We need our own fan-cooled synchronous servo motor for the main axes of the machining centres our customers build. They buy theirs in today, wait months, and can't get the encoder changed without pulling the motor. It has to give 73 N·m continuously at 2,000 rpm, 280 N·m for short peaks, and about 80 N·m held at standstill for as long as the axis is parked under load. The rotor must survive 6,000 rpm. It drives through a keyed coupling, so there's no belt pull. Reckon on 1,500 a year.

It bolts to the standard FF215 face: 180 mm spigot, four 14 mm holes on a 215 circle, flange 196 square. The shaft end is 38 k6 by 58 with a 10 x 8 key and an M12 centre thread. Behind the mounting face there's 440 mm. To the sides and below, 115 mm from the axis is free, and above it 165 mm including the power plug. Keep it under 75 kg for the fitters' hoist. The cabinet has a converter on 400 to 480 V that gives 39 A continuously and 142 A peak, plus a fused 230 V outlet and 24 V with a data link. It wants absolute position over at least 1,000 turns, a million steps a turn, and the winding temperature. Coolant mist and 40 °C are normal, storage goes down to -15 °C. IP65 for the motor; IP54 will do for the fan. The encoder must come out from the rear with the motor in place.

Factory cost should land near 1,600 dollars. We have a general machine shop, a winding and assembly hall and a paint line. Around us are the usual suppliers: foundries, forges, sheet metal, plastics and rubber moulders, profile and press shops, electronics, plating and heat treatment.

**Design reasoning**

**What the torque asks of the iron**

73 N·m at 2,000 rpm is 73 x 209 = 15.3 kW. The 280 N·m peak sizes the iron, the shaft and every joint in the torque path. The 80 N·m at standstill decides the kind of cooling, because the heat is there while nothing turns.

The flange is 196 square, so the stator can be about 175 across once a housing wall and air channels go round it. I settle on a bore of 114.5 and a stack of 238. At 73 N·m the shear on the bore is 73 / (2π x 0.05725² x 0.238) = 14.9 kPa, and at peak 57 kPa, which is reasonable with forced air. A slimmer rotor would have less inertia, but torque goes with bore squared times length. At a bore of 100 the stack grows to 312, and the motor from 392 to 466 behind the flange, past the 440 I have.

I use ten poles and twelve teeth with one coil on each tooth. A distributed winding has coils that cross each other at the ends, which makes longer heads and more resistance. A segmented stator could be filled more tightly, but it needs joints between segments. The cost aim speaks for a one-piece sheet, needle-wound from the bore. The needle is 3.2 across and needs 0.4 on each side, so the slot mouth is 4 and a lane of 4 stays free between finished coils.

Each coil has 22 turns of three 1.12 mm wires. Two coils in series and two such paths in parallel give a phase the resistance of one coil: 22 x 0.55 / (58 x 2.96) = 0.07 ohm. At 33 A and 140 °C that is about 340 W of copper loss. I estimate 145 V per 1,000 rpm warm, hence 1.73 x 145 / 105 = 2.4 N·m/A. Rated torque then takes 30 A and standstill 33 A. The peak takes 117 A before saturation, so 142 A leaves a fifth for it.

Slot liners and wedges are cut from polyester film that is bought with aramid paper on both sides; the model's material entry names only the polyester. The bare film is good for about 130 °C, 10 less than the winding's 140. With the paper it reaches class 155.

**Keeping magnets on at 6,000 rpm**

Sixty magnets, 4.5 thick, are glued to a 103 mm core in six rows, each row a degree on from the last against cogging. At 6,000 rpm they press outward with 7,500 x 0.0045 x 0.054 x 628² = 0.72 MPa. A glass-fibre bandage 0.5 thick carries that as 0.72 x 56 / 0.5 = 80 MPa, well inside the several hundred that wound glass tape bears. The running gap left is 0.75.

**Air at standstill**

A fan on the motor shaft would stop just when the axis is parked under load. So the fan is a bought 230 V unit, 150 by 38, in line behind the motor. At an estimated efficiency of 93%, the loss at the rated point is 15.3 / 0.93 - 15.3 = 1.15 kW. Even at half of its free flow of 330 m³/h, the air warms by 1,150 / (0.046 x 1.2 x 1,005) = 21 K.

The air must pass the stator. A finned housing inside a sheet shroud would fit the 115 mm limit, but it adds a large piece. I put the channels inside the wall of a square housing instead. With cores, a sand casting could do it, but 252 mm of thin channels suits an extrusion: 6063-T6, sawn, bored and milled. Air leaves near the front through three windows, eight slots and the four corner recesses that also give tools access to the fixing bolts.

Aluminium also decides the mass. The section is about 8,300 mm², so the housing weighs about 5.3 kg after milling. In iron, the housing and shields would add some 14 kg. I declare 64.7 kg for the motor, which holds a reserve over the sum of its parts. With the same reserve, iron would take it past 75.

**Holding a steel stator in hot aluminium**

The sheets are 0.25 larger than the bore. At 95 °C the housing grows away from the steel by 11.5e-6 x 175 x 75 = 0.15. With tolerances at their worst, 0.04 is left. Over the thinnest wall, 3.4, that gives about 0.6 MPa and, at a friction of 0.1, some 700 N·m against 280. At -15 °C the wall sees about 130 MPa, nearer 140 at the tight end, against a yield of 170. That is a narrow margin, and only for an even ring: thin spans stretch more. The real section has to be calculated before release, and thickened where it yields. A steel key and four pins fix the stator's angle and would hold the peak torque by themselves: 280 / 0.0875 / 4 = 800 N each, or 28 MPa of shear against over 100.

The shrink fit stretches the housing, so both end registers have to be finished with the stator in and the winding covered. That is an awkward operation, and I accept it for a true air gap.

**Shaft, bearings and seal**

The shaft is C45, turned and ground. Under the keyway a 33 mm core remains, and 280 N·m puts 16 x 280,000 / (π x 33³) = 40 MPa of shear in it. With 2 for the keyway's notch that is 80, against some 150 in alternating torsion. The rotor weighs about 19.5 kg, so each bearing carries some 100 N. The 6209 at the front is sized by the shaft steps, and the 6206 at the rear is ample, at under 400 N with the spring against 20 kN. The front one is located. The rear one slides against a 120 N wave washer, because housing and shaft grow differently.

The shaft seal runs on a hardened sleeve of 48. At 6,000 rpm the lip sees 15 m/s, so it is fluoroelastomer. Static joints have 2 mm O-rings in grooves 1.5 deep.

**Shields and the dry room**

Both shields have deep pockets round a bearing hub, and at 1,500 a year they pay for gravity dies but not for pressure dies. They are A356, turned on the fits. The rear one has a closed cup for the encoder in the middle of the air stream, and cast ducts that take the leads through the air to the sockets. Its cover bosses are thicker than the 5 mm wall around them, so each needs its own riser or chill. That is the price of a one-piece shield.

The encoder is bought: 24 bits a turn and a 12-bit turn count. A thin spring arm stops its body from turning. A small board beside it passes on the link and reads a Pt1000 on a coil head.

**Leads and plugs**

Three phase leads of 6 mm² from the coil heads and an earth lead from a screw in the rear shield run up a duct to the power socket. A straight plug, 79 long on top of a 98 mm half-height, would already pass 165. An angled socket keeps plug and socket at 146. It is rated for 50 A, and one pole can carry 47 A at standstill, so its maker must confirm that rating hot, or a larger one goes in. The fan has its own socket on the cowl, so both come off together. The cowl has its own earth stud.

**Assembly and service**

The wound, impregnated stator drops into the housing at 150 °C, which opens the bore by 0.5. Registers are finished and pins fitted. The rotor, with front shield, bearing, sleeve and cap already on, goes in from the front on a fixture, against the pull of the magnets. Rear shield, sockets, board and encoder follow, then cover and cowl. For an encoder change, four cowl screws and four cover screws come out, then the encoder's plug, the stub screw and two arm screws.

**Check against the brief**

- 73 N·m at 2,000 rpm, 80 at standstill, 280 peak: on paper the currents fit within 39 A, and within 142 A if saturation asks for no more than a fifth more current, which a field calculation has to show. Torque is to be tested, and so is the winding temperature, above all at standstill, where one phase can carry the crest of 1.41 x 33 = 47 A all the time.
- 6,000 rpm: bandage at about 80 MPa; spin test to come.
- FF215 face and 38 x 58 shaft end: met in the sizes asked; the spigot's js6 must still become j6.
- Length 440: met, 392 over the fan's screw heads.
- 115 to the sides and below: missed at one place. The motor itself reaches 102 at the signal socket, but the plug on that socket needs more than the 13 mm left. Before release the socket has to move to the top, beside the power socket, where 165 - 102 = 63 mm takes an angled plug. Its duct would stand in the way of an air channel there, so whether that side still gets enough air must be checked. The winding sensor's lead now enters the encoder's cup through the socket's bore, so it needs a new way too. 165 above: met, 146.
- 75 kg: met at the declared 64.7. The parts add up to about 53, so a prototype goes on the scales.
- Position: met, 4,096 turns and 16.7 million steps. Winding temperature: provided on one coil of phase V, to be calibrated. Parked, U or W can be the hottest, so before release each phase needs its own sensor and the board the inputs.
- IP65 with an IP54 fan: designed for, to be tested.
- 40 °C: to be tested. -15 °C: the housing wall isn't shown to hold, as the thin margin leaves out its uneven section; to be calculated, then tested.
- Encoder from the rear: met.
- 1,600 dollars: not costed; quotes have to settle it. The extrusion, gravity dies, one-piece sheet and bought fan and encoder serve it.

Other weak spots: winding needs a long-stroke needle machine. The two flat channels on top have no outlet, so that side cools less; if its coils measure too hot, it needs a window too. If the fan fails, the converter has to cut the torque, and an axis parked under load can then fall on someone. The motor has no brake, so before release the axis needs a spring-applied one that holds more than the 80 N·m and closes before the torque goes. Until then a safe hold under load is missed. Whether the brake sits on the axis or in the motor has to be settled with the machine builders: behind the fan only 440 - 392 = 48 mm are left. The model still lacks this brake, the signal socket's move to the top, the winding sensors for phases U and W with their inputs on the board, and the spigot's j6.

design.py (build123d, millimetres) builds the pieces and their assembly, and ends with product, the parts list, where each made piece names the folder of its shop programs. Its other words: bodies: what moves as one, the first standing still; joins: how the copies of a body hold; joints: a tree, each at 0 in the pose drawn; cables: drawn only; order: each copy with the way it comes from, and how far; show: about six seconds of the product at work; stands: false if it is held, hung or bolted down; mounted: what a wall, door or bench holds; in_place: wound, tied or threaded where it sits; yearly: how many are made in a year; spec: the ratings, loads, sizes and flows of such a product; drives: what moves each axis; tolerances: datums, sizes and fits that matter, by piece. Part 1 of 2:

FILE: design.py
"""Ten-pole permanent-magnet servo motor with forced air cooling: flange FF215, 73 N m at 2000 rpm."""

import math

from build123d import *


# The round pieces have the motor's axis as their z, with z = 0 at the flange face, x away from the viewer and y up.
HALF = 98  # half the width of flange and housing, and the height of the axis
BEVEL = 16  # corner bevels of housing and rear shield
DRAFT, CORE_DRAFT = 1, 2  # degrees on the castings
STOCK = 1.5  # machining stock on the castings
LEAD_IN = 0.5
CORD, GROOVE_W, GROOVE_DEEP = 2, 2.7, 1.5  # all O-rings and their grooves
THREADS = {3: (0.5, 2.5, 3.4), 4: (0.7, 3.3, 4.5), 5: (0.8, 4.2, 5.5), 8: (1.25, 6.8, 9), 12: (1.75, 10.2, 13)}  # pitch, tap drill, clearance

# Flange: IEC 60072 FF215, spigot 180 j6
FLANGE_T, FLANGE_R = 13, 24
SPIGOT_D, SPIGOT_H = 180, 4
FIXING_CIRCLE, FIXING_D = 215, 14
DISH_D, DISH_Z = 172, 8
RECESS, RECESS_FLOOR, RECESS_END = 59, 95, 85  # the corner recesses that let a tool reach the fixing bolts
FRONT_SCREW, FRONT_SEAT, FRONT_SINK_D = (88, 49), 8.6, 14
FRONT_EYE, EYE_DEPTH = (38, 19), 14  # M8 lifting threads: across the side, along the axis
FRONT_WEB_Z, FRONT_HUB_D, FRONT_HUB_Z, FRONT_RIB_Z = 15, 108, 37, 23
ROOM_D = 166  # the shields' room for the coil heads

# Housing
HOUSING_FROM, HOUSING_TO = 36, 288
SKIN, TUBE_D, RAW_BORE = 3.5, 182, 170
CORNER_WEB, SIDE_WEB = 4, 3
WINDOW_W, WINDOW_FROM, WINDOW_TO, WINDOW_R = 57, 62, 108, 2.5
WINDOW_SIDES = (0, 180, 270)
PIPE_D, PIPE_AT = 11, (89, 37)  # the round air channels
SLOT_W, SLOT_TO, SLOT_AT, SLOT_R = 13, 100, 38, 2.5
WINDOW_DEEP, SLOT_DEEP, RECESS_EDGE = 6.9, 8, 1
VENT_D, VENT_Z = 6, 55
FRONT_REGISTER, REAR_REGISTER, REGISTER_L, REGISTER_PLAY = 173, 175.5, 5.5, 0.04
TIE_DEPTH = 20  # M8 threads in both ends
PIN_D, PIN_L, PIN_HOLE, PIN_SUNK = 6, 10, 5.98, 0.5  # they hold the stator's key
PIN_ANGLE, PIN_PLACES = 315, range(49, 80, 10)  # in the floor of a corner recess

# Stator
STATOR_D, STATOR_BORE = 175, 114.5
STATOR_SHRINK = 0.25  # the housing goes on at 150 C, and stays tight when the motor is hot
STACK_FROM, STACK_L = 42, 238
SHEET = 0.5
SHEETS = round(STACK_L / SHEET)
STACK_TO, STACK_MID = STACK_FROM + STACK_L, STACK_FROM + STACK_L / 2
BAR_W, BAR_T, BAR_L, BAR_R, BAR_AT, BAR_PLAY = 10, 3, STACK_L - 1, 0.5, 84.3, 0.1  # the key that clocks the stator, in a notch behind one tooth
TEETH, TOOTH_W = 12, 17
HALF_PITCH = 180 / TEETH  # from a slot to its tooth, degrees
SLOT_TIP, SLOT_BACK, SLOT_CORNER = 59.5, 78.5, 1.2
NEEDLE_D, NEEDLE_PLAY = 3.2, 0.4  # the winder's needle, and its room on each side
SLOT_MOUTH = NEEDLE_D + 2 * NEEDLE_PLAY  # a lane of this width stays free between the coils, down to the slot's back
CREEPAGE = 3  # from the winding to the iron: liners and wedges stand out of the stack, and the liners fold in under the shoes
LINER_T, LINER_L, LINER_FOLD_R = 0.35, STACK_L + 2 * CREEPAGE, 0.75
WEDGE_SIZE, WEDGE_T = (LINER_L, 13), 0.7
SADDLE_R = 2
SADDLE_H = CREEPAGE + SADDLE_R
LIP_AT, LIP_H, WALL_AT, WALL_T, WALL_H = 58, 12, 79.5, 2.5, 14
COIL_FROM, COIL_TO, COIL_END, COIL_GAP = 60.5, 75.9, 77.5, 0.4  # 22 turns of three wires of 1.12 mm in parallel, needle-wound one after the other

# Rotor
CORE_D, CORE_BORE, CORE_SHRINK = 103, 55, 0.08
POLES, ROWS, ROW_SKEW = 10, 6, 1  # north and south face outward in turn; each row is set a degree on, against cogging
MAGNET_T, MAGNET_L, MAGNET_ARC, BANDAGE_T = 4.5, 39.5, 32, 0.5
MAGNET_D = CORE_D + 2 * MAGNET_T
DISC_D, DISC_T = 111, 3

# Shaft end: DIN 748, 38 k6 x 58, with a DIN 6885 key and a DIN 332 centre hole M12
END_D, END_L, SHOULDER_Z = 38, 58, 0
TIP_Z = SHOULDER_Z - END_L
KEY_W, KEY_H, KEY_L, KEYWAY_DEEP, KEY_ANGLE = 10, 8, 50, 5, -20
KEY_Z, KEYWAY_W = TIP_Z + END_L / 2, KEY_W - 0.03  # P9
CENTRE_D, CENTRE_SINK, CENTRE_THREAD = 18, 9.5, 28
SLEEVE_BORE, SLEEVE_D, SLEEVE_SHRINK = 40, 48, 0.04
SLEEVE_RIM_D, SLEEVE_RIM_L = 53, 1.5  # the front abutment of the 6209
ABUTMENT_D, COLLAR_D, COLLAR_L, REAR_ABUTMENT_D = 54, 62, 4, 37
JOURNAL_END, STUB_D, STUB_END, STUB_THREAD, STUB_CENTRE_D = 309, 12, 321, 12, 7

# Bearings (bore, outside, width), their cap and seal
FRONT_BEARING, FRONT_BEARING_Z = (45, 85, 19), 14  # 6209
REAR_BEARING, REAR_BEARING_Z = (30, 62, 16), 289  # 6206
JOURNAL_TIGHT, SEAT_PLAY, END_PLAY = 0.012, 0.02, 0.1
FRONT_SHOULDER_D, REAR_SHOULDER_D = 77, 50
WAVE_D, WAVE_BORE, WAVE_T, WAVE_H = 61.6, 52.3, 0.7, 2.8  # squeezed to its working height
CLIP_GROOVE, CLIP_T, CLIP_SLOT = 28.6, 1.5, 1.6  # DIN 471
CLIP_Z = REAR_BEARING_Z + REAR_BEARING[2]
CAP_D, CAP_FROM, CAP_TO, CAP_BORE = 113, 1, 7, 60
CAP_CIRCLE, CAP_SINK_D, CAP_SINK, CAP_THREAD = 96, 10.5, 3, 15
CAP_GROOVE_Z, CAP_RELIEF = 9, 1.5
SEAL_D, SEAL_W = 68, 8  # DIN 3760

# Rear shield
REAR_END = 357
LUG_FROM, LUG_TO, REAR_EYE = 318, 339, 87  # the lifting lugs; the dies part at their front faces
REAR_WALL_FROM, REAR_WALL_TO, REAR_HUB_D, REAR_HUB_Z = 306, 311, 80, 287.5
PLENUM_HALF, POT_D = 93.5, 179
REAR_SCREW, REAR_SEAT, REAR_SINK_D, REAR_RIB_FROM = (85, 50), 310, 15, 42
CUP_BORE, CUP_D, CUP_Z, CUP_SEAT_L = 94, 104, 338, 6  # the encoder's room
COVER_CIRCLE, COVER_T, COVER_EAR_D, COVER_THREAD = 114, 4.5, 11, 10
DUCT_W, DUCT_WALL, DUCT_OUT = 26, 4, 80
SIGNAL_DUCT, POWER_DUCT, POWER_PAD = (52, 333), (59, 341.5), (84, 343.5)  # nearest to the axis, and furthest back
POWER_Z, POWER_HOLE, POWER_PATTERN, POWER_THREAD = 331, 20, 24, 10
SIGNAL_Z, SIGNAL_THREAD, SIGNAL_PITCH = 323, 16, 1.5
EARTH_Z, EARTH_THREAD, EARTH_ANGLE = 305, 10, 45
COWL_SCREW, COWL_THREAD = (91, 65), 10
PLATE_SIZE, PLATE_AT, PLATE_T = (57, 35), (317, -10), 0.3

# Encoder and sensor board
ARM_Z, ARM_T, ARM_EYE, ARM_PAD, ARM_BORE = 313, 0.4, (-32.5, 14.5), 8, 22
LEG_X, LEG_W, LEG_FROM, LEG_TO = -24.5, 2, -8, 13.5  # its one leg: stiff along its length, soft across it and along the axis
ENCODER_D, ENCODER_L, ENCODER_SCREW, ENCODER_WEB = 40, 23, 15.5, 3
BOARD_Z, BOARD_T, BOARD_IN, BOARD_OUT, BOARD_ARC = 316, 1.6, 22.5, 44, 132
POST_CIRCLE, POST_ANGLES, POST_D, POST_THREAD = 72, (-120, -30, 120), 8, 6
HEADERS = {"J1": (40, 0, 6), "J2": (32, 62, 8), "J3": (34, -98, 2)}  # radius, angle, poles
HEADER_PITCH, HEADER_H = 1.25, 7.3

# Fan and cowl
COWL_T, COWL_W, COWL_H, COWL_R, COWL_BEND, COWL_DEEP = 1.5, 159, 172, 20, 4, 28.5
GRILLE_FROM, GRILLE_RINGS, GRILLE_SLOT, GRILLE_WEB, GRILLE_SECTORS = 35, 6, 4, 3, 8
FAN_D, FAN_L, FAN_CIRCLE, FAN_ANGLE, FAN_BLADES = 150, 38, 162, 112.5, 7
FAN_Z = REAR_END + COWL_DEEP - FAN_L
FAN_SOCKET_AT, FAN_SOCKET_THREAD, FAN_TERMINAL_Y = (51, 372), 12, 63
STUD_D, STUD_L, STUD_AT = 4, 8, (50, 372)  # the cowl's earth point, in its far side

# Lock washers (bore, outside, thickness) and earth lugs (ring, hole, thickness, barrel, its start and end)
WASHERS = {4: (4.1, 7.6, 0.9), 5: (5.1, 9.2, 1.2)}  # DIN 127 B
LUGS = {4: (8, 4.3, 0.75, 3.3, 6.2, 11), 5: (9.5, 5.3, 1.7, 5.5, 9, 18)}
WASHER_T = WASHERS[4][2]

# Power connector: six poles, angled
SOCKET_BASE, SOCKET_BASE_T, SOCKET_NECK_D, SOCKET_NECK_H = 32, 4, 26, 12
SOCKET_AXIS, SOCKET_BARREL_D, SOCKET_REACH, SOCKET_THREAD, SOCKET_NOSE = 30, 33, 27, 30, 14
PLUG_D, PLUG_L, CABLE_D = 36, 79, 13.5  # the cable has four cores of 6 mm2, insulated for 90 C, and a screen


def polar(radius, angle):
    return radius * math.cos(math.radians(angle)), radius * math.sin(math.radians(angle))


def slope(angle, length):
    return length * math.tan(math.radians(angle))


def ring_of(diameter, count=4, start=45):
    return [polar(diameter / 2, start + 360 * k / count) for k in range(count)]


def four_of(x, y):
    return [(x, y), (-x, y), (-x, -y), (x, -y)]


def eight_of(x, y):
    return [(x, y), (y, x), (-y, x), (-x, y), (-x, -y), (-y, -x), (y, -x), (x, -y)]


def side(angle, distance=HALF):
    """The plane of a side that looks toward that angle: x runs across it, y along the motor."""
    return Plane((*polar(distance, angle), 0), x_dir=(*polar(1, angle + 90), 0), z_dir=(*polar(1, angle), 0))


def section(*points):
    """Half of a round body from (radius, z) points; a third number rounds that corner."""
    with BuildSketch(Plane.XZ) as half:
        with BuildLine():
            Polyline(*[p[:2] for p in points], close=True)
        make_face()
        for p in points:
            if len(p) > 2:
                fillet(half.vertices().sort_by_distance((p[0], p[1], 0))[0], p[2])
    return half.sketch


def octagon(half, bevel):
    with BuildSketch() as outline:
        Polygon(*eight_of(half, half - bevel), align=None)
    return outline.sketch


def groove(diameter, z):
    """Section points of an O-ring groove from z on, in a register of that diameter."""
    floor = round(diameter, 1) / 2 - GROOVE_DEEP
    return [(diameter / 2, z), (floor, z), (floor, z + GROOVE_W), (diameter / 2, z + GROOVE_W)]


def drill_depth(size, depth):
    return depth + 3 * THREADS[size][0]


def tapped(size, depth, point=140):
    """What drill and tap take out of a blind hole, from z = 0 down."""
    core, drilled = THREADS[size][1] / 2, drill_depth(size, depth)
    with BuildPart() as hole:
        revolve(section((0, 1), (size / 2, 1), (size / 2, -depth), (core, -depth), (core, -drilled), (0, -drilled - slope(90 - point / 2, core))), Axis.Z)
    return hole.part


def rod(diameter, z0, z1):
    return Solid.make_cylinder(diameter / 2, z1 - z0, Plane.XY.offset(z0))


def recesses(edge=0.0):
    """The four corner recesses, seen along the axis; edge: the chamfer where their walls meet the sides."""
    with BuildSketch() as one:
        Polygon((RECESS, RECESS), (HALF - edge, RECESS), (HALF + 5, RECESS - 5 - edge), (HALF + 5, HALF + 5), (RECESS - 5 - edge, HALF + 5), (RECESS, HALF - edge), align=None)
        Circle(RECESS_FLOOR, mode=Mode.SUBTRACT)
        fillet(one.vertices().sort_by_distance((0, 0, 0))[:2], 2)
    with BuildSketch() as four:
        with PolarLocations(0, 4):
            add(one.sketch)
    return four.sketch


# ---------------------------------------------------------------- housing and shields


def housing_profile():
    """The extrusion: a tube inside a square skin, with the air channels between them."""
    with BuildSketch() as corners:
        add(octagon(HALF - SKIN, BEVEL - 2))
        Circle(RECESS_FLOOR, mode=Mode.SUBTRACT)
        with PolarLocations(0, 2, 0, 180):
            Rectangle(3 * HALF, 2 * RECESS, mode=Mode.SUBTRACT)
            Rectangle(3 * HALF, CORNER_WEB, rotation=45, mode=Mode.SUBTRACT)
        fillet(corners.vertices(), 2)
    with BuildSketch() as sides:
        with PolarLocations(0, 2, 0, 180):
            Rectangle(2 * (HALF - SKIN), WINDOW_W)
            Rectangle(2 * HALF, SIDE_WEB, mode=Mode.SUBTRACT)
        Circle(TUBE_D / 2, mode=Mode.SUBTRACT)
        fillet(sides.vertices(), 1.5)
    with BuildSketch() as profile:
        add(octagon(HALF, BEVEL))
        fillet(profile.vertices(), 2)
        Circle(RAW_BORE / 2, mode=Mode.SUBTRACT)
        add([corners.sketch, sides.sketch], mode=Mode.SUBTRACT)
        with Locations(*eight_of(*PIPE_AT)):
            Circle(PIPE_D / 2, mode=Mode.SUBTRACT)
    return profile.sketch


def housing_bore():
    """From the front: the shield's register, the stator's shoulder and its seat, and the rear shield's register."""
    front, seat, rear, step = FRONT_REGISTER / 2, STATOR_D / 2, REAR_REGISTER / 2, HOUSING_TO - REGISTER_L - LEAD_IN
    return [(front + 0.8, HOUSING_FROM), (front, HOUSING_FROM + 0.8), (front, STACK_FROM), (seat, STACK_FROM), (seat, step - 2 * LEAD_IN), (rear, step), (rear, HOUSING_TO - 0.8), (rear + 0.8, HOUSING_TO)]


def make_housing():
    with BuildPart() as housing:
        extrude(Plane.XY.offset(HOUSING_FROM) * housing_profile(), HOUSING_TO - HOUSING_FROM, dir=(0, 0, 1))
        revolve(section((0, HOUSING_FROM), *housing_bore(), (0, HOUSING_TO)), Axis.Z, mode=Mode.SUBTRACT)
        extrude(recesses(RECESS_EDGE), RECESS_END, dir=(0, 0, 1), mode=Mode.SUBTRACT)
        with BuildSketch(*[side(a) for a in WINDOW_SIDES]):
            with Locations((0, (WINDOW_FROM + WINDOW_TO) / 2)):
                RectangleRounded(WINDOW_W, WINDOW_TO - WINDOW_FROM, WINDOW_R)
        extrude(amount=-WINDOW_DEEP, mode=Mode.SUBTRACT)
        with BuildSketch(*[side(a) for a in (0, 90, 180, 270)]):
            with Locations((0, (WINDOW_FROM + SLOT_TO) / 2)), GridLocations(2 * SLOT_AT, 1, 2, 1):
                RectangleRounded(SLOT_W, SLOT_TO - WINDOW_FROM, SLOT_R)
        extrude(amount=-SLOT_DEEP, mode=Mode.SUBTRACT)
        with Locations(side(90)), Locations((-PIPE_AT[1], VENT_Z)):
            Hole(VENT_D / 2, HALF - PIPE_AT[0])
        with Locations(side(PIN_ANGLE, RECESS_FLOOR)), Locations(*[(0, z) for z in PIN_PLACES]):
            Hole(PIN_HOLE / 2, PIN_L)
        with Locations((0, 0, HOUSING_FROM)), Locations(*eight_of(*FRONT_SCREW)):
            add(tapped(8, TIE_DEPTH), rotation=(180, 0, 0), mode=Mode.SUBTRACT)
        with Locations((0, 0, HOUSING_TO)), Locations(*eight_of(*REAR_SCREW)):
            add(tapped(8, TIE_DEPTH), mode=Mode.SUBTRACT)
    return housing.part


def front_casting():
    """The front shield as it leaves the die, which parts at the back of the flange."""
    nose, tail, bore = -SPIGOT_H - STOCK, HOUSING_FROM + REGISTER_L + STOCK, FRONT_BEARING[1] / 2 - STOCK
    shoulder, hub, room = FRONT_BEARING_Z + FRONT_BEARING[2] - STOCK, FRONT_HUB_D / 2, ROOM_D / 2
    with BuildPart() as casting:
        with BuildSketch(Plane.XY.offset(FLANGE_T)):
            RectangleRounded(2 * HALF, 2 * HALF, FLANGE_R)
        extrude(amount=-FLANGE_T - STOCK, taper=DRAFT)
        with BuildSketch(Plane.XY.offset(FLANGE_T)) as cross:
            Rectangle(2 * HALF, 2 * HALF)
            add(recesses(), mode=Mode.SUBTRACT)
            fillet([v for v in cross.vertices() if max(abs(v.X), abs(v.Y)) > HALF - 0.1], 1.5)
        extrude(amount=HOUSING_FROM + STOCK - FLANGE_T, taper=DRAFT)
        spigot, register = SPIGOT_D / 2 + STOCK, FRONT_REGISTER / 2 + STOCK
        revolve(section((0, nose), (spigot, nose), (spigot + 0.3, 0), (register + 0.3, HOUSING_FROM), (register, tail), (0, tail)), Axis.Z)
        # the dish, with the cap's seat and the cored bore
        seat = CAP_TO - STOCK
        revolve(section((0, nose), (DISH_D / 2, nose), (DISH_D / 2 - 0.7, DISH_Z, 4), (CAP_D / 2 + 0.5, DISH_Z), (CAP_D / 2, seat), (bore, seat), (bore - 0.9, shoulder), (0, shoulder)), Axis.Z, mode=Mode.SUBTRACT)
        # the room for the coil heads, round the bearing's hub
        core = FRONT_SHOULDER_D / 2 - STOCK
        revolve(section((0, shoulder), (core - 0.2, shoulder), (core, FRONT_HUB_Z), (hub - 0.8, FRONT_HUB_Z, 2), (hub, FRONT_WEB_Z, 4), (room - 0.9, FRONT_WEB_Z, 4), (room, tail), (0, tail)), Axis.Z, mode=Mode.SUBTRACT)
        with BuildSketch(Plane.XY.offset(FRONT_WEB_Z - 1)):
            with PolarLocations((hub + room) / 2, 8, 22.5):
                Rectangle(room - hub + 6, 6)
        extrude(amount=FRONT_RIB_Z - FRONT_WEB_Z + 1, taper=2 * CORE_DRAFT)
    return casting.part


def front_faces():
    """Turned from the front: flange face and spigot; the cap's seat and the bearing's bore."""
    spigot, bore, shoulder = SPIGOT_D / 2, (FRONT_BEARING[1] + SEAT_PLAY) / 2, FRONT_BEARING_Z + FRONT_BEARING[2] + END_PLAY
    outside = [(spigot - LEAD_IN, -SPIGOT_H), (spigot, LEAD_IN - SPIGOT_H), (spigot, 0)]
    inside = [(bore + 1, CAP_TO), (bore, CAP_TO + 1), (bore, shoulder), (FRONT_SHOULDER_D / 2, shoulder), (FRONT_SHOULDER_D / 2, FRONT_HUB_Z + 1)]
    return outside, inside


FRONT_GROOVE_Z = HOUSING_FROM + (REGISTER_L - GROOVE_W) / 2
REAR_GROOVE_Z = HOUSING_TO - (REGISTER_L + GROOVE_W) / 2
COVER_GROOVE_Z = CUP_Z - (REGISTER_L + GROOVE_W) / 2


def make_front_shield():
    outside, inside = front_faces()
    register, tail, far = FRONT_REGISTER - REGISTER_PLAY, HOUSING_FROM + REGISTER_L, 1.5 * HALF
    with BuildPart() as shield:
        add(front_casting())
        revolve(section((0, -10), (far, -10), (far, 0), *outside[::-1], (CAP_D / 2 + 3, -SPIGOT_H), (CAP_D / 2 + 3, CAP_TO), *inside, (0, FRONT_HUB_Z + 1)), Axis.Z, mode=Mode.SUBTRACT)
        revolve(section((far, HOUSING_FROM), (register / 2, HOUSING_FROM), *groove(register, FRONT_GROOVE_Z), (register / 2, tail - LEAD_IN), (register / 2 - LEAD_IN, tail), (0, tail), (0, tail + 5), (far, tail + 5)), Axis.Z, mode=Mode.SUBTRACT)
        with PolarLocations(FIXING_CIRCLE / 2, 4, 45):
            add(rod(FIXING_D, -1, FLANGE_T + 1), mode=Mode.SUBTRACT)
        with Locations(*eight_of(*FRONT_SCREW)):
            add([rod(FRONT_SINK_D, -1, FRONT_SEAT), rod(THREADS[8][2], 0, HOUSING_FROM)], mode=Mode.SUBTRACT)
        with Locations((0, 0, CAP_TO)), Locations(*ring_of(CAP_CIRCLE)):
            add(tapped(5, CAP_THREAD), rotation=(180, 0, 0), mode=Mode.SUBTRACT)
        with Locations(*[side(a) for a in (0, 90, 180, 270)]), Locations((-FRONT_EYE[0], FRONT_EYE[1])):
            add(tapped(8, EYE_DEPTH, 118), mode=Mode.SUBTRACT)
    return shield.part


def air_passages():
    """Where the air goes through the rear shield's wall, between pot and skin."""
    with BuildSketch() as passages:
        add(octagon(PLENUM_HALF, BEVEL - 2))
        Circle(POT_D / 2, mode=Mode.SUBTRACT)
        with PolarLocations(0, 4):
            with Locations((HALF, (REAR_RIB_FROM + RECESS) / 2), (HALF, -(REAR_RIB_FROM + RECESS) / 2)):
                Rectangle(2 * (HALF - RECESS), RECESS - REAR_RIB_FROM, mode=Mode.SUBTRACT)
        with Locations(*four_of(HALF, COWL_SCREW[1] - 2)):  # the feet of the cowl's bosses
            Rectangle(2 * (HALF - COWL_SCREW[0] + 6.5), 17, mode=Mode.SUBTRACT)
        with PolarLocations(HALF, 2, 0, 180):  # the feet of the ducts
            Rectangle(HALF, DUCT_W + 2 * DUCT_WALL + 2, mode=Mode.SUBTRACT)
        with PolarLocations(HALF, 2, 180, 180):
            Rectangle(HALF, 8, mode=Mode.SUBTRACT)
        fillet(passages.vertices(), 1.5)
    return passages.sketch


def duct_cores():
    """The cored ways for the signal leads (to the far side) and the power leads (to the top)."""
    with BuildPart() as cores:
        for angle, (inner, end) in ((0, SIGNAL_DUCT), (90, SIGNAL_DUCT), (90, POWER_DUCT)):
            with BuildSketch(Plane.XY.offset(REAR_WALL_FROM - 5)):
                with PolarLocations((inner + DUCT_OUT) / 2, 1, angle):
                    RectangleRounded(DUCT_OUT - inner + 1, DUCT_W + 1, 4)
            extrude(amount=end - REAR_WALL_FROM + 5, taper=DRAFT)
    return cores.part


def rear_casting():
    """The rear shield as it leaves the die."""
    nose, face, tail = HOUSING_TO - REGISTER_L - STOCK, HOUSING_TO - STOCK, REAR_END + STOCK
    hub, room, cup, rim, bore = REAR_HUB_D / 2, ROOM_D / 2, CUP_BORE / 2 - 1, CUP_Z + STOCK, REAR_BEARING[1] / 2 - STOCK
    floor, register, core = CLIP_Z + WAVE_H - STOCK, STATOR_D / 2 + 1, REAR_SHOULDER_D / 2 - STOCK
    with BuildPart() as casting:
        skin = Plane.XY.offset(LUG_FROM) * octagon(HALF + STOCK, BEVEL + 2 * STOCK - 0.5)
        extrude(skin, tail - LUG_FROM, dir=(0, 0, 1), taper=DRAFT)
        extrude(skin, face - LUG_FROM, taper=DRAFT)
        with BuildSketch(Plane.XY.offset(LUG_FROM)):
            RectangleRounded(2 * (HALF + STOCK), 2 * (HALF + STOCK), 5)
        extrude(amount=LUG_TO - LUG_FROM, taper=DRAFT)
        revolve(section((0, nose), (register, nose), (register + 0.2, face), (0, face)), Axis.Z)
        # the plenum behind the wall, and the passages through it
        with BuildSketch(Plane.XY.offset(REAR_WALL_TO)) as plenum:
            add(octagon(PLENUM_HALF, BEVEL - 2))
            fillet(plenum.vertices(), 1.5)
        extrude(amount=tail - REAR_WALL_TO, taper=-DRAFT, mode=Mode.SUBTRACT)
        extrude(Plane.XY.offset(REAR_WALL_TO) * air_passages(), face - REAR_WALL_TO, taper=-DRAFT, mode=Mode.SUBTRACT)
        # the encoder's cup, the ducts, bosses and posts
        revolve(section((cup - 0.7, REAR_WALL_TO), (CUP_D / 2 + 0.7, REAR_WALL_TO), (CUP_D / 2, rim), (cup, rim)), Axis.Z)
        for angle, (inner, end) in ((0, SIGNAL_DUCT), (90, SIGNAL_DUCT), (90, POWER_DUCT), (90, POWER_PAD)):
            with BuildSketch(Plane.XY.offset(REAR_WALL_TO)):
                with PolarLocations((inner - DUCT_WALL + HALF - 1) / 2, 1, angle):
                    RectangleRounded(HALF - 1 - inner + DUCT_WALL, DUCT_W + 2 * DUCT_WALL + 1, 1.5)
            extrude(amount=end + DUCT_WALL - REAR_WALL_TO, taper=DRAFT)
        for places, diameter, top in (
            (ring_of(COVER_CIRCLE), COVER_EAR_D + 2, rim),
            (four_of(*COWL_SCREW), 12, tail),
            ([polar(POST_CIRCLE / 2, a) for a in POST_ANGLES], POST_D, BOARD_Z + 1),
            ([ARM_EYE, (ARM_EYE[0], -ARM_EYE[1])], POST_D, ARM_Z + 1),
        ):
            with BuildSketch(Plane.XY.offset(REAR_WALL_TO)):
                with Locations(*places):
                    Circle(diameter / 2)
            extrude(amount=top - REAR_WALL_TO, taper=1.5 * DRAFT)
        # the room for the coil heads, round the bearing's hub
        revolve(section((0, nose), (room, nose), (room - 0.8, REAR_WALL_FROM, 1.5), (hub + 0.7, REAR_WALL_FROM, 4), (hub, REAR_HUB_Z, 2), (bore, REAR_HUB_Z), (bore - 0.7, floor), (core, floor), (core - 0.2, REAR_WALL_TO), (0, REAR_WALL_TO)), Axis.Z, mode=Mode.SUBTRACT)
        add(duct_cores(), mode=Mode.SUBTRACT)
        with BuildSketch(Plane.XY.offset(REAR_WALL_FROM)):
            with PolarLocations(COVER_CIRCLE / 2, 1, EARTH_ANGLE):
                Circle(6)
        extrude(amount=EARTH_Z - 1 - REAR_WALL_FROM, taper=5)
    return casting.part


def rear_bores():
    """Turned from the front: the bearing's seat. From the rear: the cover's seat."""
    bore, floor, cup = (REAR_BEARING[1] + SEAT_PLAY) / 2, CLIP_Z + WAVE_H, CUP_BORE / 2
    bearing = [(bore + 1, REAR_HUB_Z), (bore, REAR_HUB_Z + 1), (bore, floor), (REAR_SHOULDER_D / 2, floor), (REAR_SHOULDER_D / 2, REAR_WALL_TO + 0.5)]
    cover = [(cup + 0.8, CUP_Z), (cup, CUP_Z - 0.8), (cup, CUP_Z - CUP_SEAT_L), (cup - 2, CUP_Z - CUP_SEAT_L - 1)]
    return bearing, cover


def make_rear_shield():
    bearing, cover = rear_bores()
    register, nose, far = REAR_REGISTER - REGISTER_PLAY, HOUSING_TO - REGISTER_L, 1.5 * HALF
    with BuildPart() as shield:
        add(rear_casting())
        revolve(section((far, HOUSING_TO), (far, nose - 5), (0, nose - 5), (0, nose), (register / 2 - LEAD_IN, nose), (register / 2, nose + LEAD_IN), *groove(register, REAR_GROOVE_Z), (register / 2, HOUSING_TO)), Axis.Z, mode=Mode.SUBTRACT)
        revolve(section((0, REAR_HUB_Z), *bearing, (0, REAR_WALL_TO + 0.5)), Axis.Z, mode=Mode.SUBTRACT)
        revolve(section((0, CUP_Z + 5), (CUP_D / 2 + 1, CUP_Z + 5), (CUP_D / 2 + 1, CUP_Z), *cover, (0, cover[-1][1])), Axis.Z, mode=Mode.SUBTRACT)
        with Locations((0, 0, REAR_END)):  # the four sides and the rear face are machined
            Box(2 * HALF, 2 * HALF, REAR_END, align=(Align.CENTER, Align.CENTER, Align.MAX), mode=Mode.INTERSECT)
        with Locations(*eight_of(*REAR_SCREW)):
            add([rod(REAR_SINK_D, REAR_SEAT, REAR_WALL_TO + 2), rod(THREADS[8][2], HOUSING_TO, REAR_SEAT)], mode=Mode.SUBTRACT)
        for places, top, size, depth, spot in rear_threads():
            with Locations((0, 0, top)), Locations(*places):
                add([tapped(size, depth), rod(spot, 0, STOCK + 0.5)], mode=Mode.SUBTRACT)
        with Locations((*polar(COVER_CIRCLE / 2, EARTH_ANGLE), EARTH_Z)):
            add([tapped(5, EARTH_THREAD), rod(16, 0, 2)], rotation=(180, 0, 0), mode=Mode.SUBTRACT)
        with Locations(*[side(a) for a in (0, 90, 180, 270)]), Locations((REAR_EYE, (LUG_FROM + LUG_TO) / 2)):
            add(tapped(8, EYE_DEPTH + 2), mode=Mode.SUBTRACT)
        with Locations(side(90)), Locations((0, POWER_Z)):
            Hole(POWER_HOLE / 2, HALF - DUCT_OUT + 2)
            with GridLocations(POWER_PATTERN, POWER_PATTERN, 2, 2):
                add(tapped(4, POWER_THREAD), mode=Mode.SUBTRACT)
        with Locations(side(0)), Locations((0, SIGNAL_Z)):
            Hole(SIGNAL_THREAD / 2, HALF - DUCT_OUT + 3)
            Hole((SIGNAL_THREAD - SIGNAL_PITCH) / 2, HALF - BOARD_OUT)
    return shield.part


def rear_threads():
    """Tapped from the rear: places, height of the face, size, depth and the diameter faced."""
    return [
        (four_of(*COWL_SCREW), REAR_END, 4, COWL_THREAD, 10),
        (ring_of(COVER_CIRCLE), CUP_Z, 4, COVER_THREAD, 16),
        ([polar(POST_CIRCLE / 2, a) for a in POST_ANGLES], BOARD_Z, 3, POST_THREAD, 10),
        ([ARM_EYE, (ARM_EYE[0], -ARM_EYE[1])], ARM_Z, 3, POST_THREAD + 1, 10),
    ]


def cap_profile():
    """Outside from the front face to the pilot's end, and inside from the seal's seat to the bearing."""
    rim, pilot, end = CAP_D / 2, (FRONT_BEARING[1] - REGISTER_PLAY) / 2, FRONT_BEARING_Z
    seal, relief = SEAL_D / 2, FRONT_SHOULDER_D / 2
    outside = [(rim - LEAD_IN, CAP_FROM), (rim, CAP_FROM + LEAD_IN), (rim, CAP_TO), (pilot, CAP_TO), *groove(2 * pilot, CAP_GROOVE_Z), (pilot, end - LEAD_IN), (pilot - LEAD_IN, end)]
    inside = [(seal + LEAD_IN, CAP_FROM), (seal, CAP_FROM + LEAD_IN), (seal, CAP_FROM + SEAL_W + 0.5), (CAP_BORE / 2, CAP_FROM + SEAL_W + 0.5), (CAP_BORE / 2, end - CAP_RELIEF), (relief - CAP_RELIEF, end - CAP_RELIEF), (relief, end)]
    return outside, inside


def make_bearing_cap():
    outside, inside = cap_profile()
    with BuildPart() as cap:
        revolve(section(*outside, *inside[::-1]), Axis.Z)
        with Locations(*ring_of(CAP_CIRCLE)):
            add([rod(CAP_SINK_D, CAP_FROM, CAP_FROM + CAP_SINK), rod(THREADS[5][2], CAP_FROM, CAP_TO)], mode=Mode.SUBTRACT)
    return cap.part


def cover_casting():
    """The encoder's cover as it leaves the die, which parts at its seating face."""
    face, nose, pilot = CUP_Z - 1, CUP_Z - REGISTER_L - 1, CUP_BORE / 2
    with BuildPart() as casting:
        with BuildSketch(Plane.XY.offset(face)) as outline:
            Circle(CUP_D / 2)
            with PolarLocations(0, 2, 45, 180):
                SlotCenterToCenter(COVER_CIRCLE, COVER_EAR_D)
            fillet([v for v in outline.vertices() if abs(math.hypot(v.X, v.Y) - CUP_D / 2) < 0.1 and abs(v.Y) > 1], 4)
        extrude(amount=COVER_T + 2, taper=3)
        revolve(section((pilot - 5, nose), (pilot + 1, nose), (pilot + 1.3, face, 1.5), (pilot + 3.5, face), (pilot + 3.5, CUP_Z), (pilot - 5.3, CUP_Z), (pilot - 5.3, face)), Axis.Z)
        revolve(section((0, face), (pilot - 5.3, face), (pilot - 5.5, CUP_Z + 1, 1.5), (0, CUP_Z + 1)), Axis.Z, mode=Mode.SUBTRACT)
    return casting.part


def make_encoder_cover():
    pilot, nose = CUP_BORE - REGISTER_PLAY, CUP_Z - REGISTER_L
    with BuildPart() as cover:
        add(cover_casting())
        revolve(section((HALF, CUP_Z), (HALF, nose - 5), (0, nose - 5), (0, nose), (pilot / 2 - LEAD_IN, nose), (pilot / 2, nose + LEAD_IN), *groove(pilot, COVER_GROOVE_Z), (pilot / 2, CUP_Z)), Axis.Z, mode=Mode.SUBTRACT)
        split(bisect_by=Plane.XY.offset(CUP_Z + COVER_T), keep=Keep.BOTTOM)
        with Locations(*ring_of(COVER_CIRCLE)):
            add(rod(THREADS[4][2], CUP_Z, CUP_Z + COVER_T), mode=Mode.SUBTRACT)
    return cover.part


def grille():
    """The air inlet: arcs of slots between spokes."""
    with BuildSketch() as slots:
        for k in reversed(range(GRILLE_RINGS)):
            inner = GRILLE_FROM + k * (GRILLE_SLOT + GRILLE_WEB)
            Circle(inner + GRILLE_SLOT)
            Circle(inner, mode=Mode.SUBTRACT)
        with PolarLocations(0, GRILLE_SECTORS // 2, 0, 180):
            Rectangle(FAN_D + 10, GRILLE_WEB + 0.5, mode=Mode.SUBTRACT)
    return slots.sketch


def cowl_form(grown, flange):
    """One face of the drawn cowl, as a solid on a plate; grown: 0 for the inside, the thickness for the outside."""
    inset = COWL_T - grown
    with BuildPart() as form:
        with BuildSketch(Plane.XY.offset(grown)):
            RectangleRounded(COWL_W - 2 * inset, COWL_H - 2 * inset, COWL_R - inset)
        extrude(amount=COWL_DEEP)
        fillet(form.faces().sort_by(Axis.Z)[-1].edges(), COWL_BEND + grown)
        with Locations((0, 0, grown)):
            Box(flange, flange, 20, align=(Align.CENTER, Align.CENTER, Align.MAX))
        fillet(form.faces().filter_by(Plane.XY).sort_by(Axis.Z)[1].inner_wires()[0].edges(), COWL_BEND + inset)
    return form.part


def make_fan_cowl():
    with BuildPart() as cowl:
        add(cowl_form(COWL_T, 3 * HALF))
        add(cowl_form(0, 3 * HALF), mode=Mode.SUBTRACT)
        with BuildSketch() as rim:
            add(octagon(HALF - 0.5, BEVEL + 0.5))
            fillet(rim.vertices(), 3)
        extrude(amount=2 * COWL_DEEP, mode=Mode.INTERSECT)
        extrude(Plane.XY.offset(COWL_DEEP - 1) * grille(), COWL_T + 2, dir=(0, 0, 1), mode=Mode.SUBTRACT)
        with Locations(*four_of(*COWL_SCREW), *ring_of(FAN_CIRCLE, 2, FAN_ANGLE)):
            Hole(THREADS[4][2] / 2)
        with Locations(side(90, COWL_H / 2)), Locations((-FAN_SOCKET_AT[0], FAN_SOCKET_AT[1] - REAR_END)):
            Hole(FAN_SOCKET_THREAD / 2 + 0.1, 2 * COWL_T)
        with Locations(side(0, COWL_W / 2)), Locations((STUD_AT[0], STUD_AT[1] - REAR_END)):
            Hole(STUD_D / 2, 2 * COWL_T)
    return cowl.part


def make_rating_plate():
    with BuildPart() as plate:
        with BuildSketch():
            RectangleRounded(*PLATE_SIZE, 1.5)
        extrude(amount=PLATE_T)
    return plate.part


# ---------------------------------------------------------------- stator


def slot_width(radius, inset=0.0):
    """Half the width of a slot at that distance along its middle, less an inset from the teeth."""
    return slope(HALF_PITCH, radius) - (TOOTH_W / 2 + inset) / math.cos(math.radians(HALF_PITCH))


def slot_outline(inset, start):
    back = SLOT_BACK - inset
    with BuildSketch() as slot:
        Polygon((start, -slot_width(start, inset)), (back, -slot_width(back, inset)), (back, slot_width(back, inset)), (start, slot_width(start, inset)), align=None)
        fillet(slot.vertices().group_by(Axis.X)[-1], SLOT_CORNER - inset)
    return slot.sketch


def key_notch():
    with BuildSketch() as notch:
        with PolarLocations(BAR_AT + BAR_T, 1, PIN_ANGLE):
            RectangleRounded(2 * BAR_T, BAR_W + BAR_PLAY, BAR_R)
    return notch.sketch


def make_stator_lamination():
    with BuildPart() as sheet:
        with BuildSketch():
            Circle((STATOR_D + STATOR_SHRINK) / 2)
            Circle(STATOR_BORE / 2, mode=Mode.SUBTRACT)
            with PolarLocations(0, TEETH):
                add(slot_outline(0, SLOT_TIP), mode=Mode.SUBTRACT)
            with PolarLocations(SLOT_TIP, TEETH):
                Rectangle(8, SLOT_MOUTH, mode=Mode.SUBTRACT)
            add(key_notch(), mode=Mode.SUBTRACT)
        extrude(amount=SHEET)
    return sheet.part


def make_stator_key():
    with BuildPart() as key:
        with BuildSketch():
            RectangleRounded(BAR_T, BAR_W, BAR_R)
        extrude(amount=BAR_L)
        with Locations(side(0, BAR_T / 2)), Locations(*[(0, z - STACK_FROM) for z in PIN_PLACES]):
            Hole(PIN_HOLE / 2)
    return key.part


def make_slot_liner():
    with BuildPart() as liner:
        with BuildSketch():
            for inset, mode in ((0, Mode.ADD), (LINER_T, Mode.SUBTRACT)):
                with BuildSketch(mode=mode) as skin:
                    add(slot_outline(inset, SLOT_TIP + inset))
                    fillet(skin.vertices().group_by(Axis.X)[0], LINER_FOLD_R - inset)
            with Locations((SLOT_TIP, 0)):  # open between its two lips
                Rectangle(4 * LINER_T, 2 * (slot_width(SLOT_TIP) - CREEPAGE), mode=Mode.SUBTRACT)
        extrude(amount=LINER_L)
    return liner.part


def make_slot_wedge():
    with BuildPart() as wedge:
        with BuildSketch():
            RectangleRounded(*WEDGE_SIZE, 2)
        extrude(amount=WEDGE_T)
    return wedge.part


def saddle_cores():
    """Two pockets under each saddle keep the insulator's wall even."""
    width = (TOOTH_W - 3 * WALL_T) / 2
    with BuildPart() as cores:
        with BuildSketch():
            with PolarLocations((COIL_FROM + WALL_AT) / 2, TEETH, HALF_PITCH), GridLocations(1, width + WALL_T, 1, 2):
                RectangleRounded(WALL_AT - COIL_FROM, width, 1.5)
        extrude(amount=SADDLE_H - WALL_T, taper=CORE_DRAFT)
    return cores.part


def make_end_insulator():
    with BuildPart() as tooth:
        with BuildSketch(Plane.YZ.offset(LIP_AT + 1)) as saddle:
            Rectangle(TOOTH_W, SADDLE_H, align=(Align.CENTER, Align.MIN))
            fillet(saddle.vertices().group_by(Axis.Y)[-1], SADDLE_R)
        extrude(amount=WALL_AT - LIP_AT)
        with BuildSketch():
            with Locations((LIP_AT, 0)):
                Rectangle(COIL_FROM - LIP_AT - 0.1, TOOTH_W - 2 * SADDLE_R - 1, align=(Align.MIN, Align.CENTER))
        extrude(amount=LIP_H, taper=1.5)
    with BuildPart() as insulator:
        revolve(section((WALL_AT, 0), (WALL_AT + WALL_T, 0), (WALL_AT + WALL_T - 0.3, WALL_H), (WALL_AT + 0.3, WALL_H)), Axis.Z)
        with PolarLocations(0, TEETH, HALF_PITCH):
            add(tooth.part)
        add(saddle_cores(), mode=Mode.SUBTRACT)
    return insulator.part


def coil_build(radius):
    """How thick the wire lies on its tooth at that distance from the axis: from the liner to the needle's lane."""
    return slope(HALF_PITCH, radius) - SLOT_MOUTH / 2 / math.cos(math.radians(HALF_PITCH)) - TOOTH_W / 2 - COIL_GAP


def make_coil():
    window, build = (TOOTH_W + 2 * COIL_GAP, STACK_L + 2 * SADDLE_H), coil_build(COIL_TO)
    with BuildPart() as coil:
        with BuildSketch(Plane.YZ.offset(COIL_TO)) as widest:
            RectangleRounded(window[0] + 2 * build, window[1] + 2 * build, SADDLE_R + build)
        extrude(amount=COIL_FROM - COIL_TO, taper=HALF_PITCH)
        extrude(widest.sketch, COIL_END - COIL_TO, taper=90 - HALF_PITCH)  # along the slot's back
        with BuildSketch(Plane.YZ.offset(COIL_END)):
            RectangleRounded(*window, SADDLE_R)
        extrude(amount=COIL_FROM - COIL_END, mode=Mode.SUBTRACT)
    return coil.part


def make_temperature_sensor():
    with BuildPart() as sensor:
        Box(4, 10, 2.5, align=(Align.CENTER, Align.CENTER, Align.MIN))
        fillet(sensor.edges().filter_by(Axis.Y), 0.8)
    return sensor.part

# ---------------------------------------------------------------- rotor


def shaft_steps():
    """Diameter, start and end of each step, from the tip to the encoder's stub."""
    disc, bearing = STACK_FROM - DISC_T, FRONT_BEARING_Z + FRONT_BEARING[2]
    ends = [
        (END_D + 0.01, SHOULDER_Z),
        (SLEEVE_BORE + SLEEVE_SHRINK, FRONT_BEARING_Z),
        (FRONT_BEARING[0] + JOURNAL_TIGHT, bearing),
        (ABUTMENT_D, disc - COLLAR_L),
        (COLLAR_D, disc),
        (CORE_BORE + CORE_SHRINK, STACK_TO + DISC_T + 1),
        (REAR_ABUTMENT_D, REAR_BEARING_Z),
        (REAR_BEARING[0] + JOURNAL_TIGHT, JOURNAL_END),
        (STUB_D - 0.02, STUB_END),
    ]
    return [(d, start, end) for (d, end), start in zip(ends, [TIP_Z] + [z for _, z in ends])]


def shaft_outline():
    """Each step has a lead-in at the end from which its part goes on."""
    points = []
    for k, (d, start, end) in enumerate(shaft_steps()):
        edge = {0: 1, 1: 0.3}.get(k, LEAD_IN)
        points += [(d / 2 - edge, start), (d / 2, start + edge), (d / 2, end)] if k < 5 else [(d / 2, start), (d / 2, end - edge), (d / 2 - edge, end)]
    return points


def make_shaft():
    sink = THREADS[12][2] / 2
    with BuildPart() as shaft:
        revolve(section((0, TIP_Z), *shaft_outline(), (0, STUB_END)), Axis.Z)
        revolve(section((CLIP_GROOVE / 2, CLIP_Z), (END_D, CLIP_Z), (END_D, CLIP_Z + CLIP_SLOT), (CLIP_GROOVE / 2, CLIP_Z + CLIP_SLOT)), Axis.Z, mode=Mode.SUBTRACT)
        cone = slope(60, CENTRE_D / 2 - sink)
        revolve(section((0, TIP_Z), (CENTRE_D / 2, TIP_Z), (sink, TIP_Z + cone), (sink, TIP_Z + CENTRE_SINK), (0, TIP_Z + CENTRE_SINK + slope(20, sink))), Axis.Z, mode=Mode.SUBTRACT)
        with Locations((0, 0, TIP_Z)):
            add(tapped(12, CENTRE_THREAD), rotation=(180, 0, 0), mode=Mode.SUBTRACT)
        with Locations((0, 0, STUB_END)):
            add(tapped(5, STUB_THREAD), mode=Mode.SUBTRACT)
        revolve(section((0, STUB_END), (STUB_CENTRE_D / 2, STUB_END), (0, STUB_END - slope(60, STUB_CENTRE_D / 2))), Axis.Z, mode=Mode.SUBTRACT)
        with BuildSketch(side(0, END_D / 2 - KEYWAY_DEEP)):
            with Locations((0, KEY_Z)):
                SlotOverall(KEY_L + 0.2, KEYWAY_W, rotation=90)
        extrude(amount=KEY_H, mode=Mode.SUBTRACT)
    return shaft.part


def sleeve_profile():
    bore, track, rim, end = SLEEVE_BORE / 2, SLEEVE_D / 2, SLEEVE_RIM_D / 2, FRONT_BEARING_Z
    outside = [(track - 0.6, SHOULDER_Z), (track, SHOULDER_Z + 1.5), (track, end - SLEEVE_RIM_L - (rim - track)), (rim, end - SLEEVE_RIM_L), (rim, end)]
    inside = [(bore + LEAD_IN, SHOULDER_Z), (bore, SHOULDER_Z + LEAD_IN), (bore, end - 1), (bore + 1, end)]
    return outside, inside


def make_seal_sleeve():
    outside, inside = sleeve_profile()
    with BuildPart() as sleeve:
        revolve(section(*outside, *inside[::-1]), Axis.Z)
    return sleeve.part


def make_rotor_lamination():
    with BuildPart() as sheet:
        with BuildSketch():
            Circle(CORE_D / 2)
            Circle(CORE_BORE / 2, mode=Mode.SUBTRACT)
        extrude(amount=SHEET)
    return sheet.part


def make_rotor_end_disc():  # the rotor is balanced on these
    with BuildPart() as disc:
        with BuildSketch():
            Circle(DISC_D / 2)
            Circle(CORE_BORE / 2, mode=Mode.SUBTRACT)
        extrude(amount=DISC_T)
        chamfer(disc.faces().sort_by(Axis.Z)[0].inner_wires()[0].edges(), LEAD_IN)
    return disc.part


def make_magnet():
    with BuildPart() as magnet:
        tile = section((CORE_D / 2, 0), (MAGNET_D / 2, 0), (MAGNET_D / 2, MAGNET_L), (CORE_D / 2, MAGNET_L))
        revolve(tile, Axis.Z, MAGNET_ARC)
    return magnet.part


def make_bandage():
    with BuildPart() as bandage:
        with BuildSketch():
            Circle(MAGNET_D / 2 + BANDAGE_T)
            Circle(MAGNET_D / 2, mode=Mode.SUBTRACT)
        extrude(amount=STACK_L)
    return bandage.part


# ---------------------------------------------------------------- encoder and board


def torque_arm_outline():
    """A ring for the encoder and a pad for the shield, joined by one tangential leg."""
    left, right, low, top = LEG_X - LEG_W / 2, LEG_X + LEG_W / 2, LEG_FROM - ARM_PAD, ARM_EYE[1] + ARM_PAD / 2
    with BuildSketch() as outline:
        Circle(ENCODER_D / 2)
        with Locations((ARM_EYE[0], 0)):
            SlotCenterToCenter(2 * ARM_EYE[1], ARM_PAD, rotation=90)
        Polygon((left, low), (0, low), (0, LEG_FROM), (right, LEG_FROM), (right, top), (ARM_EYE[0], top), (ARM_EYE[0], LEG_TO), (left, LEG_TO), align=None)
        fillet([v for v in outline.vertices() if ARM_EYE[0] + 1 < v.X < -1 and abs(v.Y + ARM_EYE[1]) > 0.1], 1)
        Circle(ARM_BORE / 2, mode=Mode.SUBTRACT)
        with Locations(ARM_EYE, (ARM_EYE[0], -ARM_EYE[1]), (0, ENCODER_SCREW), (0, -ENCODER_SCREW)):
            Circle(THREADS[3][2] / 2, mode=Mode.SUBTRACT)
    return outline.sketch


def make_torque_arm():
    with BuildPart() as arm:
        extrude(torque_arm_outline(), ARM_T, dir=(0, 0, 1))
    return arm.part


def board_outline():
    with BuildSketch() as outline:
        Circle(BOARD_OUT)
        Circle(BOARD_IN, mode=Mode.SUBTRACT)
        Polygon((0, 0), polar(2 * BOARD_OUT, BOARD_ARC), polar(2 * BOARD_OUT, -BOARD_ARC), align=None, mode=Mode.SUBTRACT)
        fillet([v for v in outline.vertices() if v.X < 0], 2)
    return outline.sketch


def make_sensor_board():
    with BuildPart() as board:
        extrude(board_outline(), BOARD_T, dir=(0, 0, 1))
        with Locations(*[polar(POST_CIRCLE / 2, a) for a in POST_ANGLES]):
            Hole(1.6)
    return board.part


def make_header(poles, upright):
    """A keyed 1.25 mm header with its plug in it; the wires leave upward, or toward +x."""
    width = HEADER_PITCH * (poles - 1) + 4.5
    with BuildPart() as header:
        Box(4.25, width, 4.25, align=(Align.CENTER, Align.CENTER, Align.MIN))
        if upright:
            Box(3.2, width - 2, HEADER_H, align=(Align.CENTER, Align.CENTER, Align.MIN))
        else:
            with Locations((2.5, 0, 2.4)):
                Box(5, width - 2, 3.2)
    return header.part


ENCODER_Z = ARM_Z + ARM_T


def make_encoder_body():
    with BuildPart() as body:
        revolve(section((9.1, 0), (ENCODER_D / 2, 0), (ENCODER_D / 2, ENCODER_L, 1), (9.1, ENCODER_L), (9.1, 14.1), (16.5, 14.1), (16.5, 12.4), (9.1, 12.4)), Axis.Z)
        with Locations((0, ENCODER_SCREW), (0, -ENCODER_SCREW)):
            add(rod(3, 0, 8), mode=Mode.SUBTRACT)
    return body.part


def make_encoder_shaft():
    web = STUB_END - ENCODER_Z
    with BuildPart() as hub:  # with the code disc
        revolve(section((STUB_D / 2, 0), (9, 0), (9, 12.5), (16, 12.5), (16, 14), (9, 14), (9, ENCODER_L - 1), (5, ENCODER_L - 1), (5, web + ENCODER_WEB), (2.75, web + ENCODER_WEB), (2.75, web), (STUB_D / 2, web)), Axis.Z)
    return hub.part


# ---------------------------------------------------------------- bought units and standard parts


def make_inner_ring(bore, outside, width):  # with its balls
    ball, pitch = 0.3 * (outside - bore), (outside + bore) / 4
    land = pitch - 0.32 * ball
    with BuildPart() as ring:
        revolve(section((bore / 2, 0, 1), (land, 0), (land, width), (bore / 2, width, 1)), Axis.Z)
        with Locations((0, 0, width / 2)), PolarLocations(pitch, 9):
            Sphere(ball / 2)
    return ring.part


def make_outer_ring(bore, outside, width):  # with its seals
    ball, pitch = 0.3 * (outside - bore), (outside + bore) / 4
    land, lip = pitch + 0.32 * ball, pitch - 0.32 * ball + 0.05
    with BuildPart() as ring:
        with BuildSketch(Plane.XZ):
            with BuildLine():
                seals = [(land, width), (land, width - 0.8), (lip, width - 0.8), (lip, width - 1.8), (land, width - 1.8), (land, 1.8), (lip, 1.8), (lip, 0.8), (land, 0.8), (land, 0)]
                Polyline((outside / 2 - 0.7, 0), (outside / 2, 0.7), (outside / 2, width - 0.7), (outside / 2 - 0.7, width), *seals, close=True)
            make_face()
            with Locations((pitch, width / 2)):
                Circle(ball / 2 + 0.03, mode=Mode.SUBTRACT)
        revolve(axis=Axis.Z)
    return ring.part


def make_shaft_seal():
    r, h, w = SLEEVE_D / 2, (SEAL_D - SLEEVE_D) / 2, SEAL_W
    case = [(0.93, 0), (1, 0.1), (1, 0.9), (0.93, 1), (0.76, 1), (0.72, 0.95), (0.72, 0.28)]
    lip = [(0.3, 0.28), (0.25, 0.42), (0.3, 0.56), (0.3, 0.76), (0.36, 0.8), (0.36, 0.88), (0.3, 0.95), (0.23, 0.95), (0, 0.72), (0.205, 0.28), (0.22, 0)]
    with BuildPart() as seal:
        revolve(section(*[(r + a * h, b * w) for a, b in case], *[(r + a * w, b * w) for a, b in lip]), Axis.Z)
        with Locations((0, 0, 0.66 * w)):
            Torus(r + 0.34 * w, 0.07 * w)  # the garter spring
    return seal.part


def make_o_ring(bore):
    with BuildPart() as ring:
        Torus((bore + CORD) / 2, CORD / 2)
    return ring.part


def make_wave_washer():
    wave = (WAVE_H - WAVE_T) / 2
    rims = [Edge.make_spline([(*polar(d / 2, a), wave + polar(wave, 3 * a)[0]) for a in range(0, 360, 10)], periodic=True) for d in (WAVE_BORE, WAVE_D)]
    with BuildPart() as washer:
        extrude(Face.make_surface_from_curves(*rims), amount=WAVE_T, dir=(0, 0, 1))
    return washer.part


def make_circlip():
    inner = CLIP_GROOVE / 2
    with BuildPart() as clip:
        with BuildSketch():
            with Locations((0, 0.7)):
                Circle(inner + 2.8)
            Rectangle(12.2, inner + 5, align=(Align.CENTER, Align.MAX))
            Circle(inner + 5, mode=Mode.INTERSECT)
            Circle(inner, mode=Mode.SUBTRACT)
            Rectangle(4.2, 2 * inner, align=(Align.CENTER, Align.MAX), mode=Mode.SUBTRACT)
            with Locations((-4.1, -16.8), (4.1, -16.8)):
                Circle(1, mode=Mode.SUBTRACT)
        extrude(amount=CLIP_T)
    return clip.part


def make_key():
    with BuildPart() as key:
        with BuildSketch():
            SlotOverall(KEY_L, KEY_W)
        extrude(amount=KEY_H)
        chamfer(key.edges().filter_by(Plane.XY), 0.5)
    return key.part


def make_clocking_pin():
    with BuildPart() as pin:
        add(rod(PIN_D, 0, PIN_L))
        chamfer(pin.edges().filter_by(GeomType.CIRCLE), 0.6)
    return pin.part


def make_cap_screw(size, length):
    head, key = {3: (5.5, 2.5), 4: (7, 3), 5: (8.5, 4), 8: (13, 6)}[size]
    with BuildPart() as screw:
        revolve(section((0, -length), (0.42 * size, -length), (size / 2, 0.08 * size - length), (size / 2, 0), (head / 2, 0), (head / 2, 0.9 * size), (head / 2 - 0.1 * size, size), (0, size)), Axis.Z)
        with BuildSketch(Plane.XY.offset(size)):
            RegularPolygon(key / 2, 6, major_radius=False)
        extrude(amount=-0.55 * size, mode=Mode.SUBTRACT)
    return screw.part


def make_button_screw(size, length):
    head, key, high = {3: (5.7, 2, 1.65), 5: (9.5, 3, 2.75)}[size]
    with BuildPart() as screw:
        with BuildSketch(Plane.XZ):
            with BuildLine():
                Polyline((0.38 * size, high), (0, high), (0, -length), (0.42 * size, -length), (size / 2, 0.08 * size - length), (size / 2, 0), (head / 2, 0), (head / 2, 0.15 * high))
                RadiusArc((head / 2, 0.15 * high), (0.38 * size, high), -1.1 * size)
            make_face()
        revolve(axis=Axis.Z)
        with BuildSketch(Plane.XY.offset(high)):
            RegularPolygon(key / 2, 6, major_radius=False)
        extrude(amount=-0.65 * high, mode=Mode.SUBTRACT)
    return screw.part


def make_lock_washer(size):  # pressed flat
    bore, outside, thickness = WASHERS[size]
    with BuildPart() as washer:
        with BuildSketch():
            Circle(outside / 2)
            Circle(bore / 2, mode=Mode.SUBTRACT)
            Rectangle(outside, 0.4, align=(Align.MIN, Align.CENTER), mode=Mode.SUBTRACT)
        extrude(amount=thickness)
    return washer.part


def make_earth_lug(size):
    ring, hole, thickness, barrel, start, end = LUGS[size]
    with BuildPart() as lug:
        with BuildSketch():
            Circle(ring / 2)
            Rectangle(start + 2, barrel - 0.5, align=(Align.MIN, Align.CENTER))
            Circle(hole / 2, mode=Mode.SUBTRACT)
        extrude(amount=thickness)
        with BuildSketch(Plane.YZ.offset(start)):
            with Locations((0, barrel / 2 + 0.05)):
                Circle(barrel / 2)
        extrude(amount=end - start)
    return lug.part


def make_earth_stud():  # its head is pressed flush into the sheet
    with BuildPart() as stud:
        add(rod(STUD_D, 0, STUD_L))
        chamfer(stud.faces().sort_by(Axis.Z)[-1].edges(), 0.45)
    return stud.part


def make_earth_nut():
    with BuildPart() as nut:
        with BuildSketch():
            RegularPolygon(3.5, 6, major_radius=False)
        extrude(amount=3.2)
        revolve(section((STUD_D / 2, 0), (3.5, 0), (4.1, 0.45), (4.1, 2.75), (3.5, 3.2), (STUD_D / 2, 3.2)), Axis.Z, mode=Mode.INTERSECT)
    return nut.part


def make_fan_frame():
    with BuildPart() as frame:
        rim = FAN_D / 2
        revolve(section((rim - 2.5, 0), (rim, 0), (rim, FAN_L - 1.5), (rim - 1, FAN_L), (rim - 2.5, FAN_L - 3)), Axis.Z)
        # the motor's stator and its struts lie against the grille, and back its middle
        revolve(section((0, FAN_L), (32, FAN_L), (32, 33), (26, 33), (26, 10), (4.05, 10), (4.05, 26), (6.5, 26), (6.5, 29.2), (0, 29.2)), Axis.Z)
        with BuildSketch(Plane.XY.offset(FAN_L)):
            with PolarLocations(rim / 2 + 14, 4, 45):
                Rectangle(rim - 31, 6)
        extrude(amount=-4)
        with BuildSketch(Plane.XY.offset(FAN_L)):  # the two ears
            with PolarLocations(FAN_CIRCLE / 2 - 3, 2, FAN_ANGLE):
                SlotCenterToCenter(6, 9)
            Circle(rim - 1.5, mode=Mode.SUBTRACT)
        extrude(amount=-9)
        with Locations(*ring_of(FAN_CIRCLE, 2, FAN_ANGLE)):
            Hole(2)
        with BuildSketch(Plane.XY.offset(FAN_SOCKET_AT[1] - FAN_Z)):  # the terminal block
            with Locations((FAN_SOCKET_AT[0] + 2, FAN_TERMINAL_Y)):
                Rectangle(14, 20, align=(Align.CENTER, Align.MAX))
            Circle(rim - 1, mode=Mode.SUBTRACT)
        extrude(amount=8, both=True)
    return frame.part


def make_fan_impeller():  # turning right-handed about z, it blows toward the flange
    with BuildPart() as blade:
        for radius, chord, pitch in ((28, 34, 48), (50, 44, 34), (72, 52, 27)):
            with BuildSketch(Plane.YZ.offset(radius)):
                with Locations((0, FAN_L / 2 - 1.5)):
                    Rectangle(chord, 1.8, rotation=pitch)
        loft(ruled=True)
        add(rod(FAN_D - 7.5, 0, FAN_L), mode=Mode.INTERSECT)
    with BuildPart() as impeller:
        with PolarLocations(0, FAN_BLADES):
            add(blade.part)
        add(rod(64, 2, FAN_L - 6))
        revolve(section((4, 8), (27, 8), (27, 33), (4, 33)), Axis.Z, mode=Mode.SUBTRACT)
        add(rod(8, 29.1, 33), mode=Mode.SUBTRACT)
        add(rod(12, 26.1, 29.1))
    return impeller.part


def make_fan_socket():
    with BuildPart() as socket:
        revolve(section((0, -8), (FAN_SOCKET_THREAD / 2, -8), (FAN_SOCKET_THREAD / 2, 0), (8.4, 0), (8.4, 3), (7, 4), (7, 10), (8.4, 11), (8.4, 31, 3), (0, 31)), Axis.Z)
        with BuildSketch(Plane.YZ):
            with Locations((0, 21.5)):
                Circle(8)
        extrude(amount=-22)
        with BuildSketch(Plane.YZ.offset(-22)):
            with Locations((0, 21.5)):
                Circle(6.5)
            with Locations((0, 21.5)), PolarLocations(3.2, 3):
                Circle(0.75, mode=Mode.SUBTRACT)
        extrude(amount=8, mode=Mode.SUBTRACT)
    return socket.part


def make_fan_socket_nut():
    with BuildPart() as nut:
        with BuildSketch():
            RegularPolygon(7.5, 6, major_radius=False)
            Circle(FAN_SOCKET_THREAD / 2, mode=Mode.SUBTRACT)
        extrude(amount=3)
    return nut.part
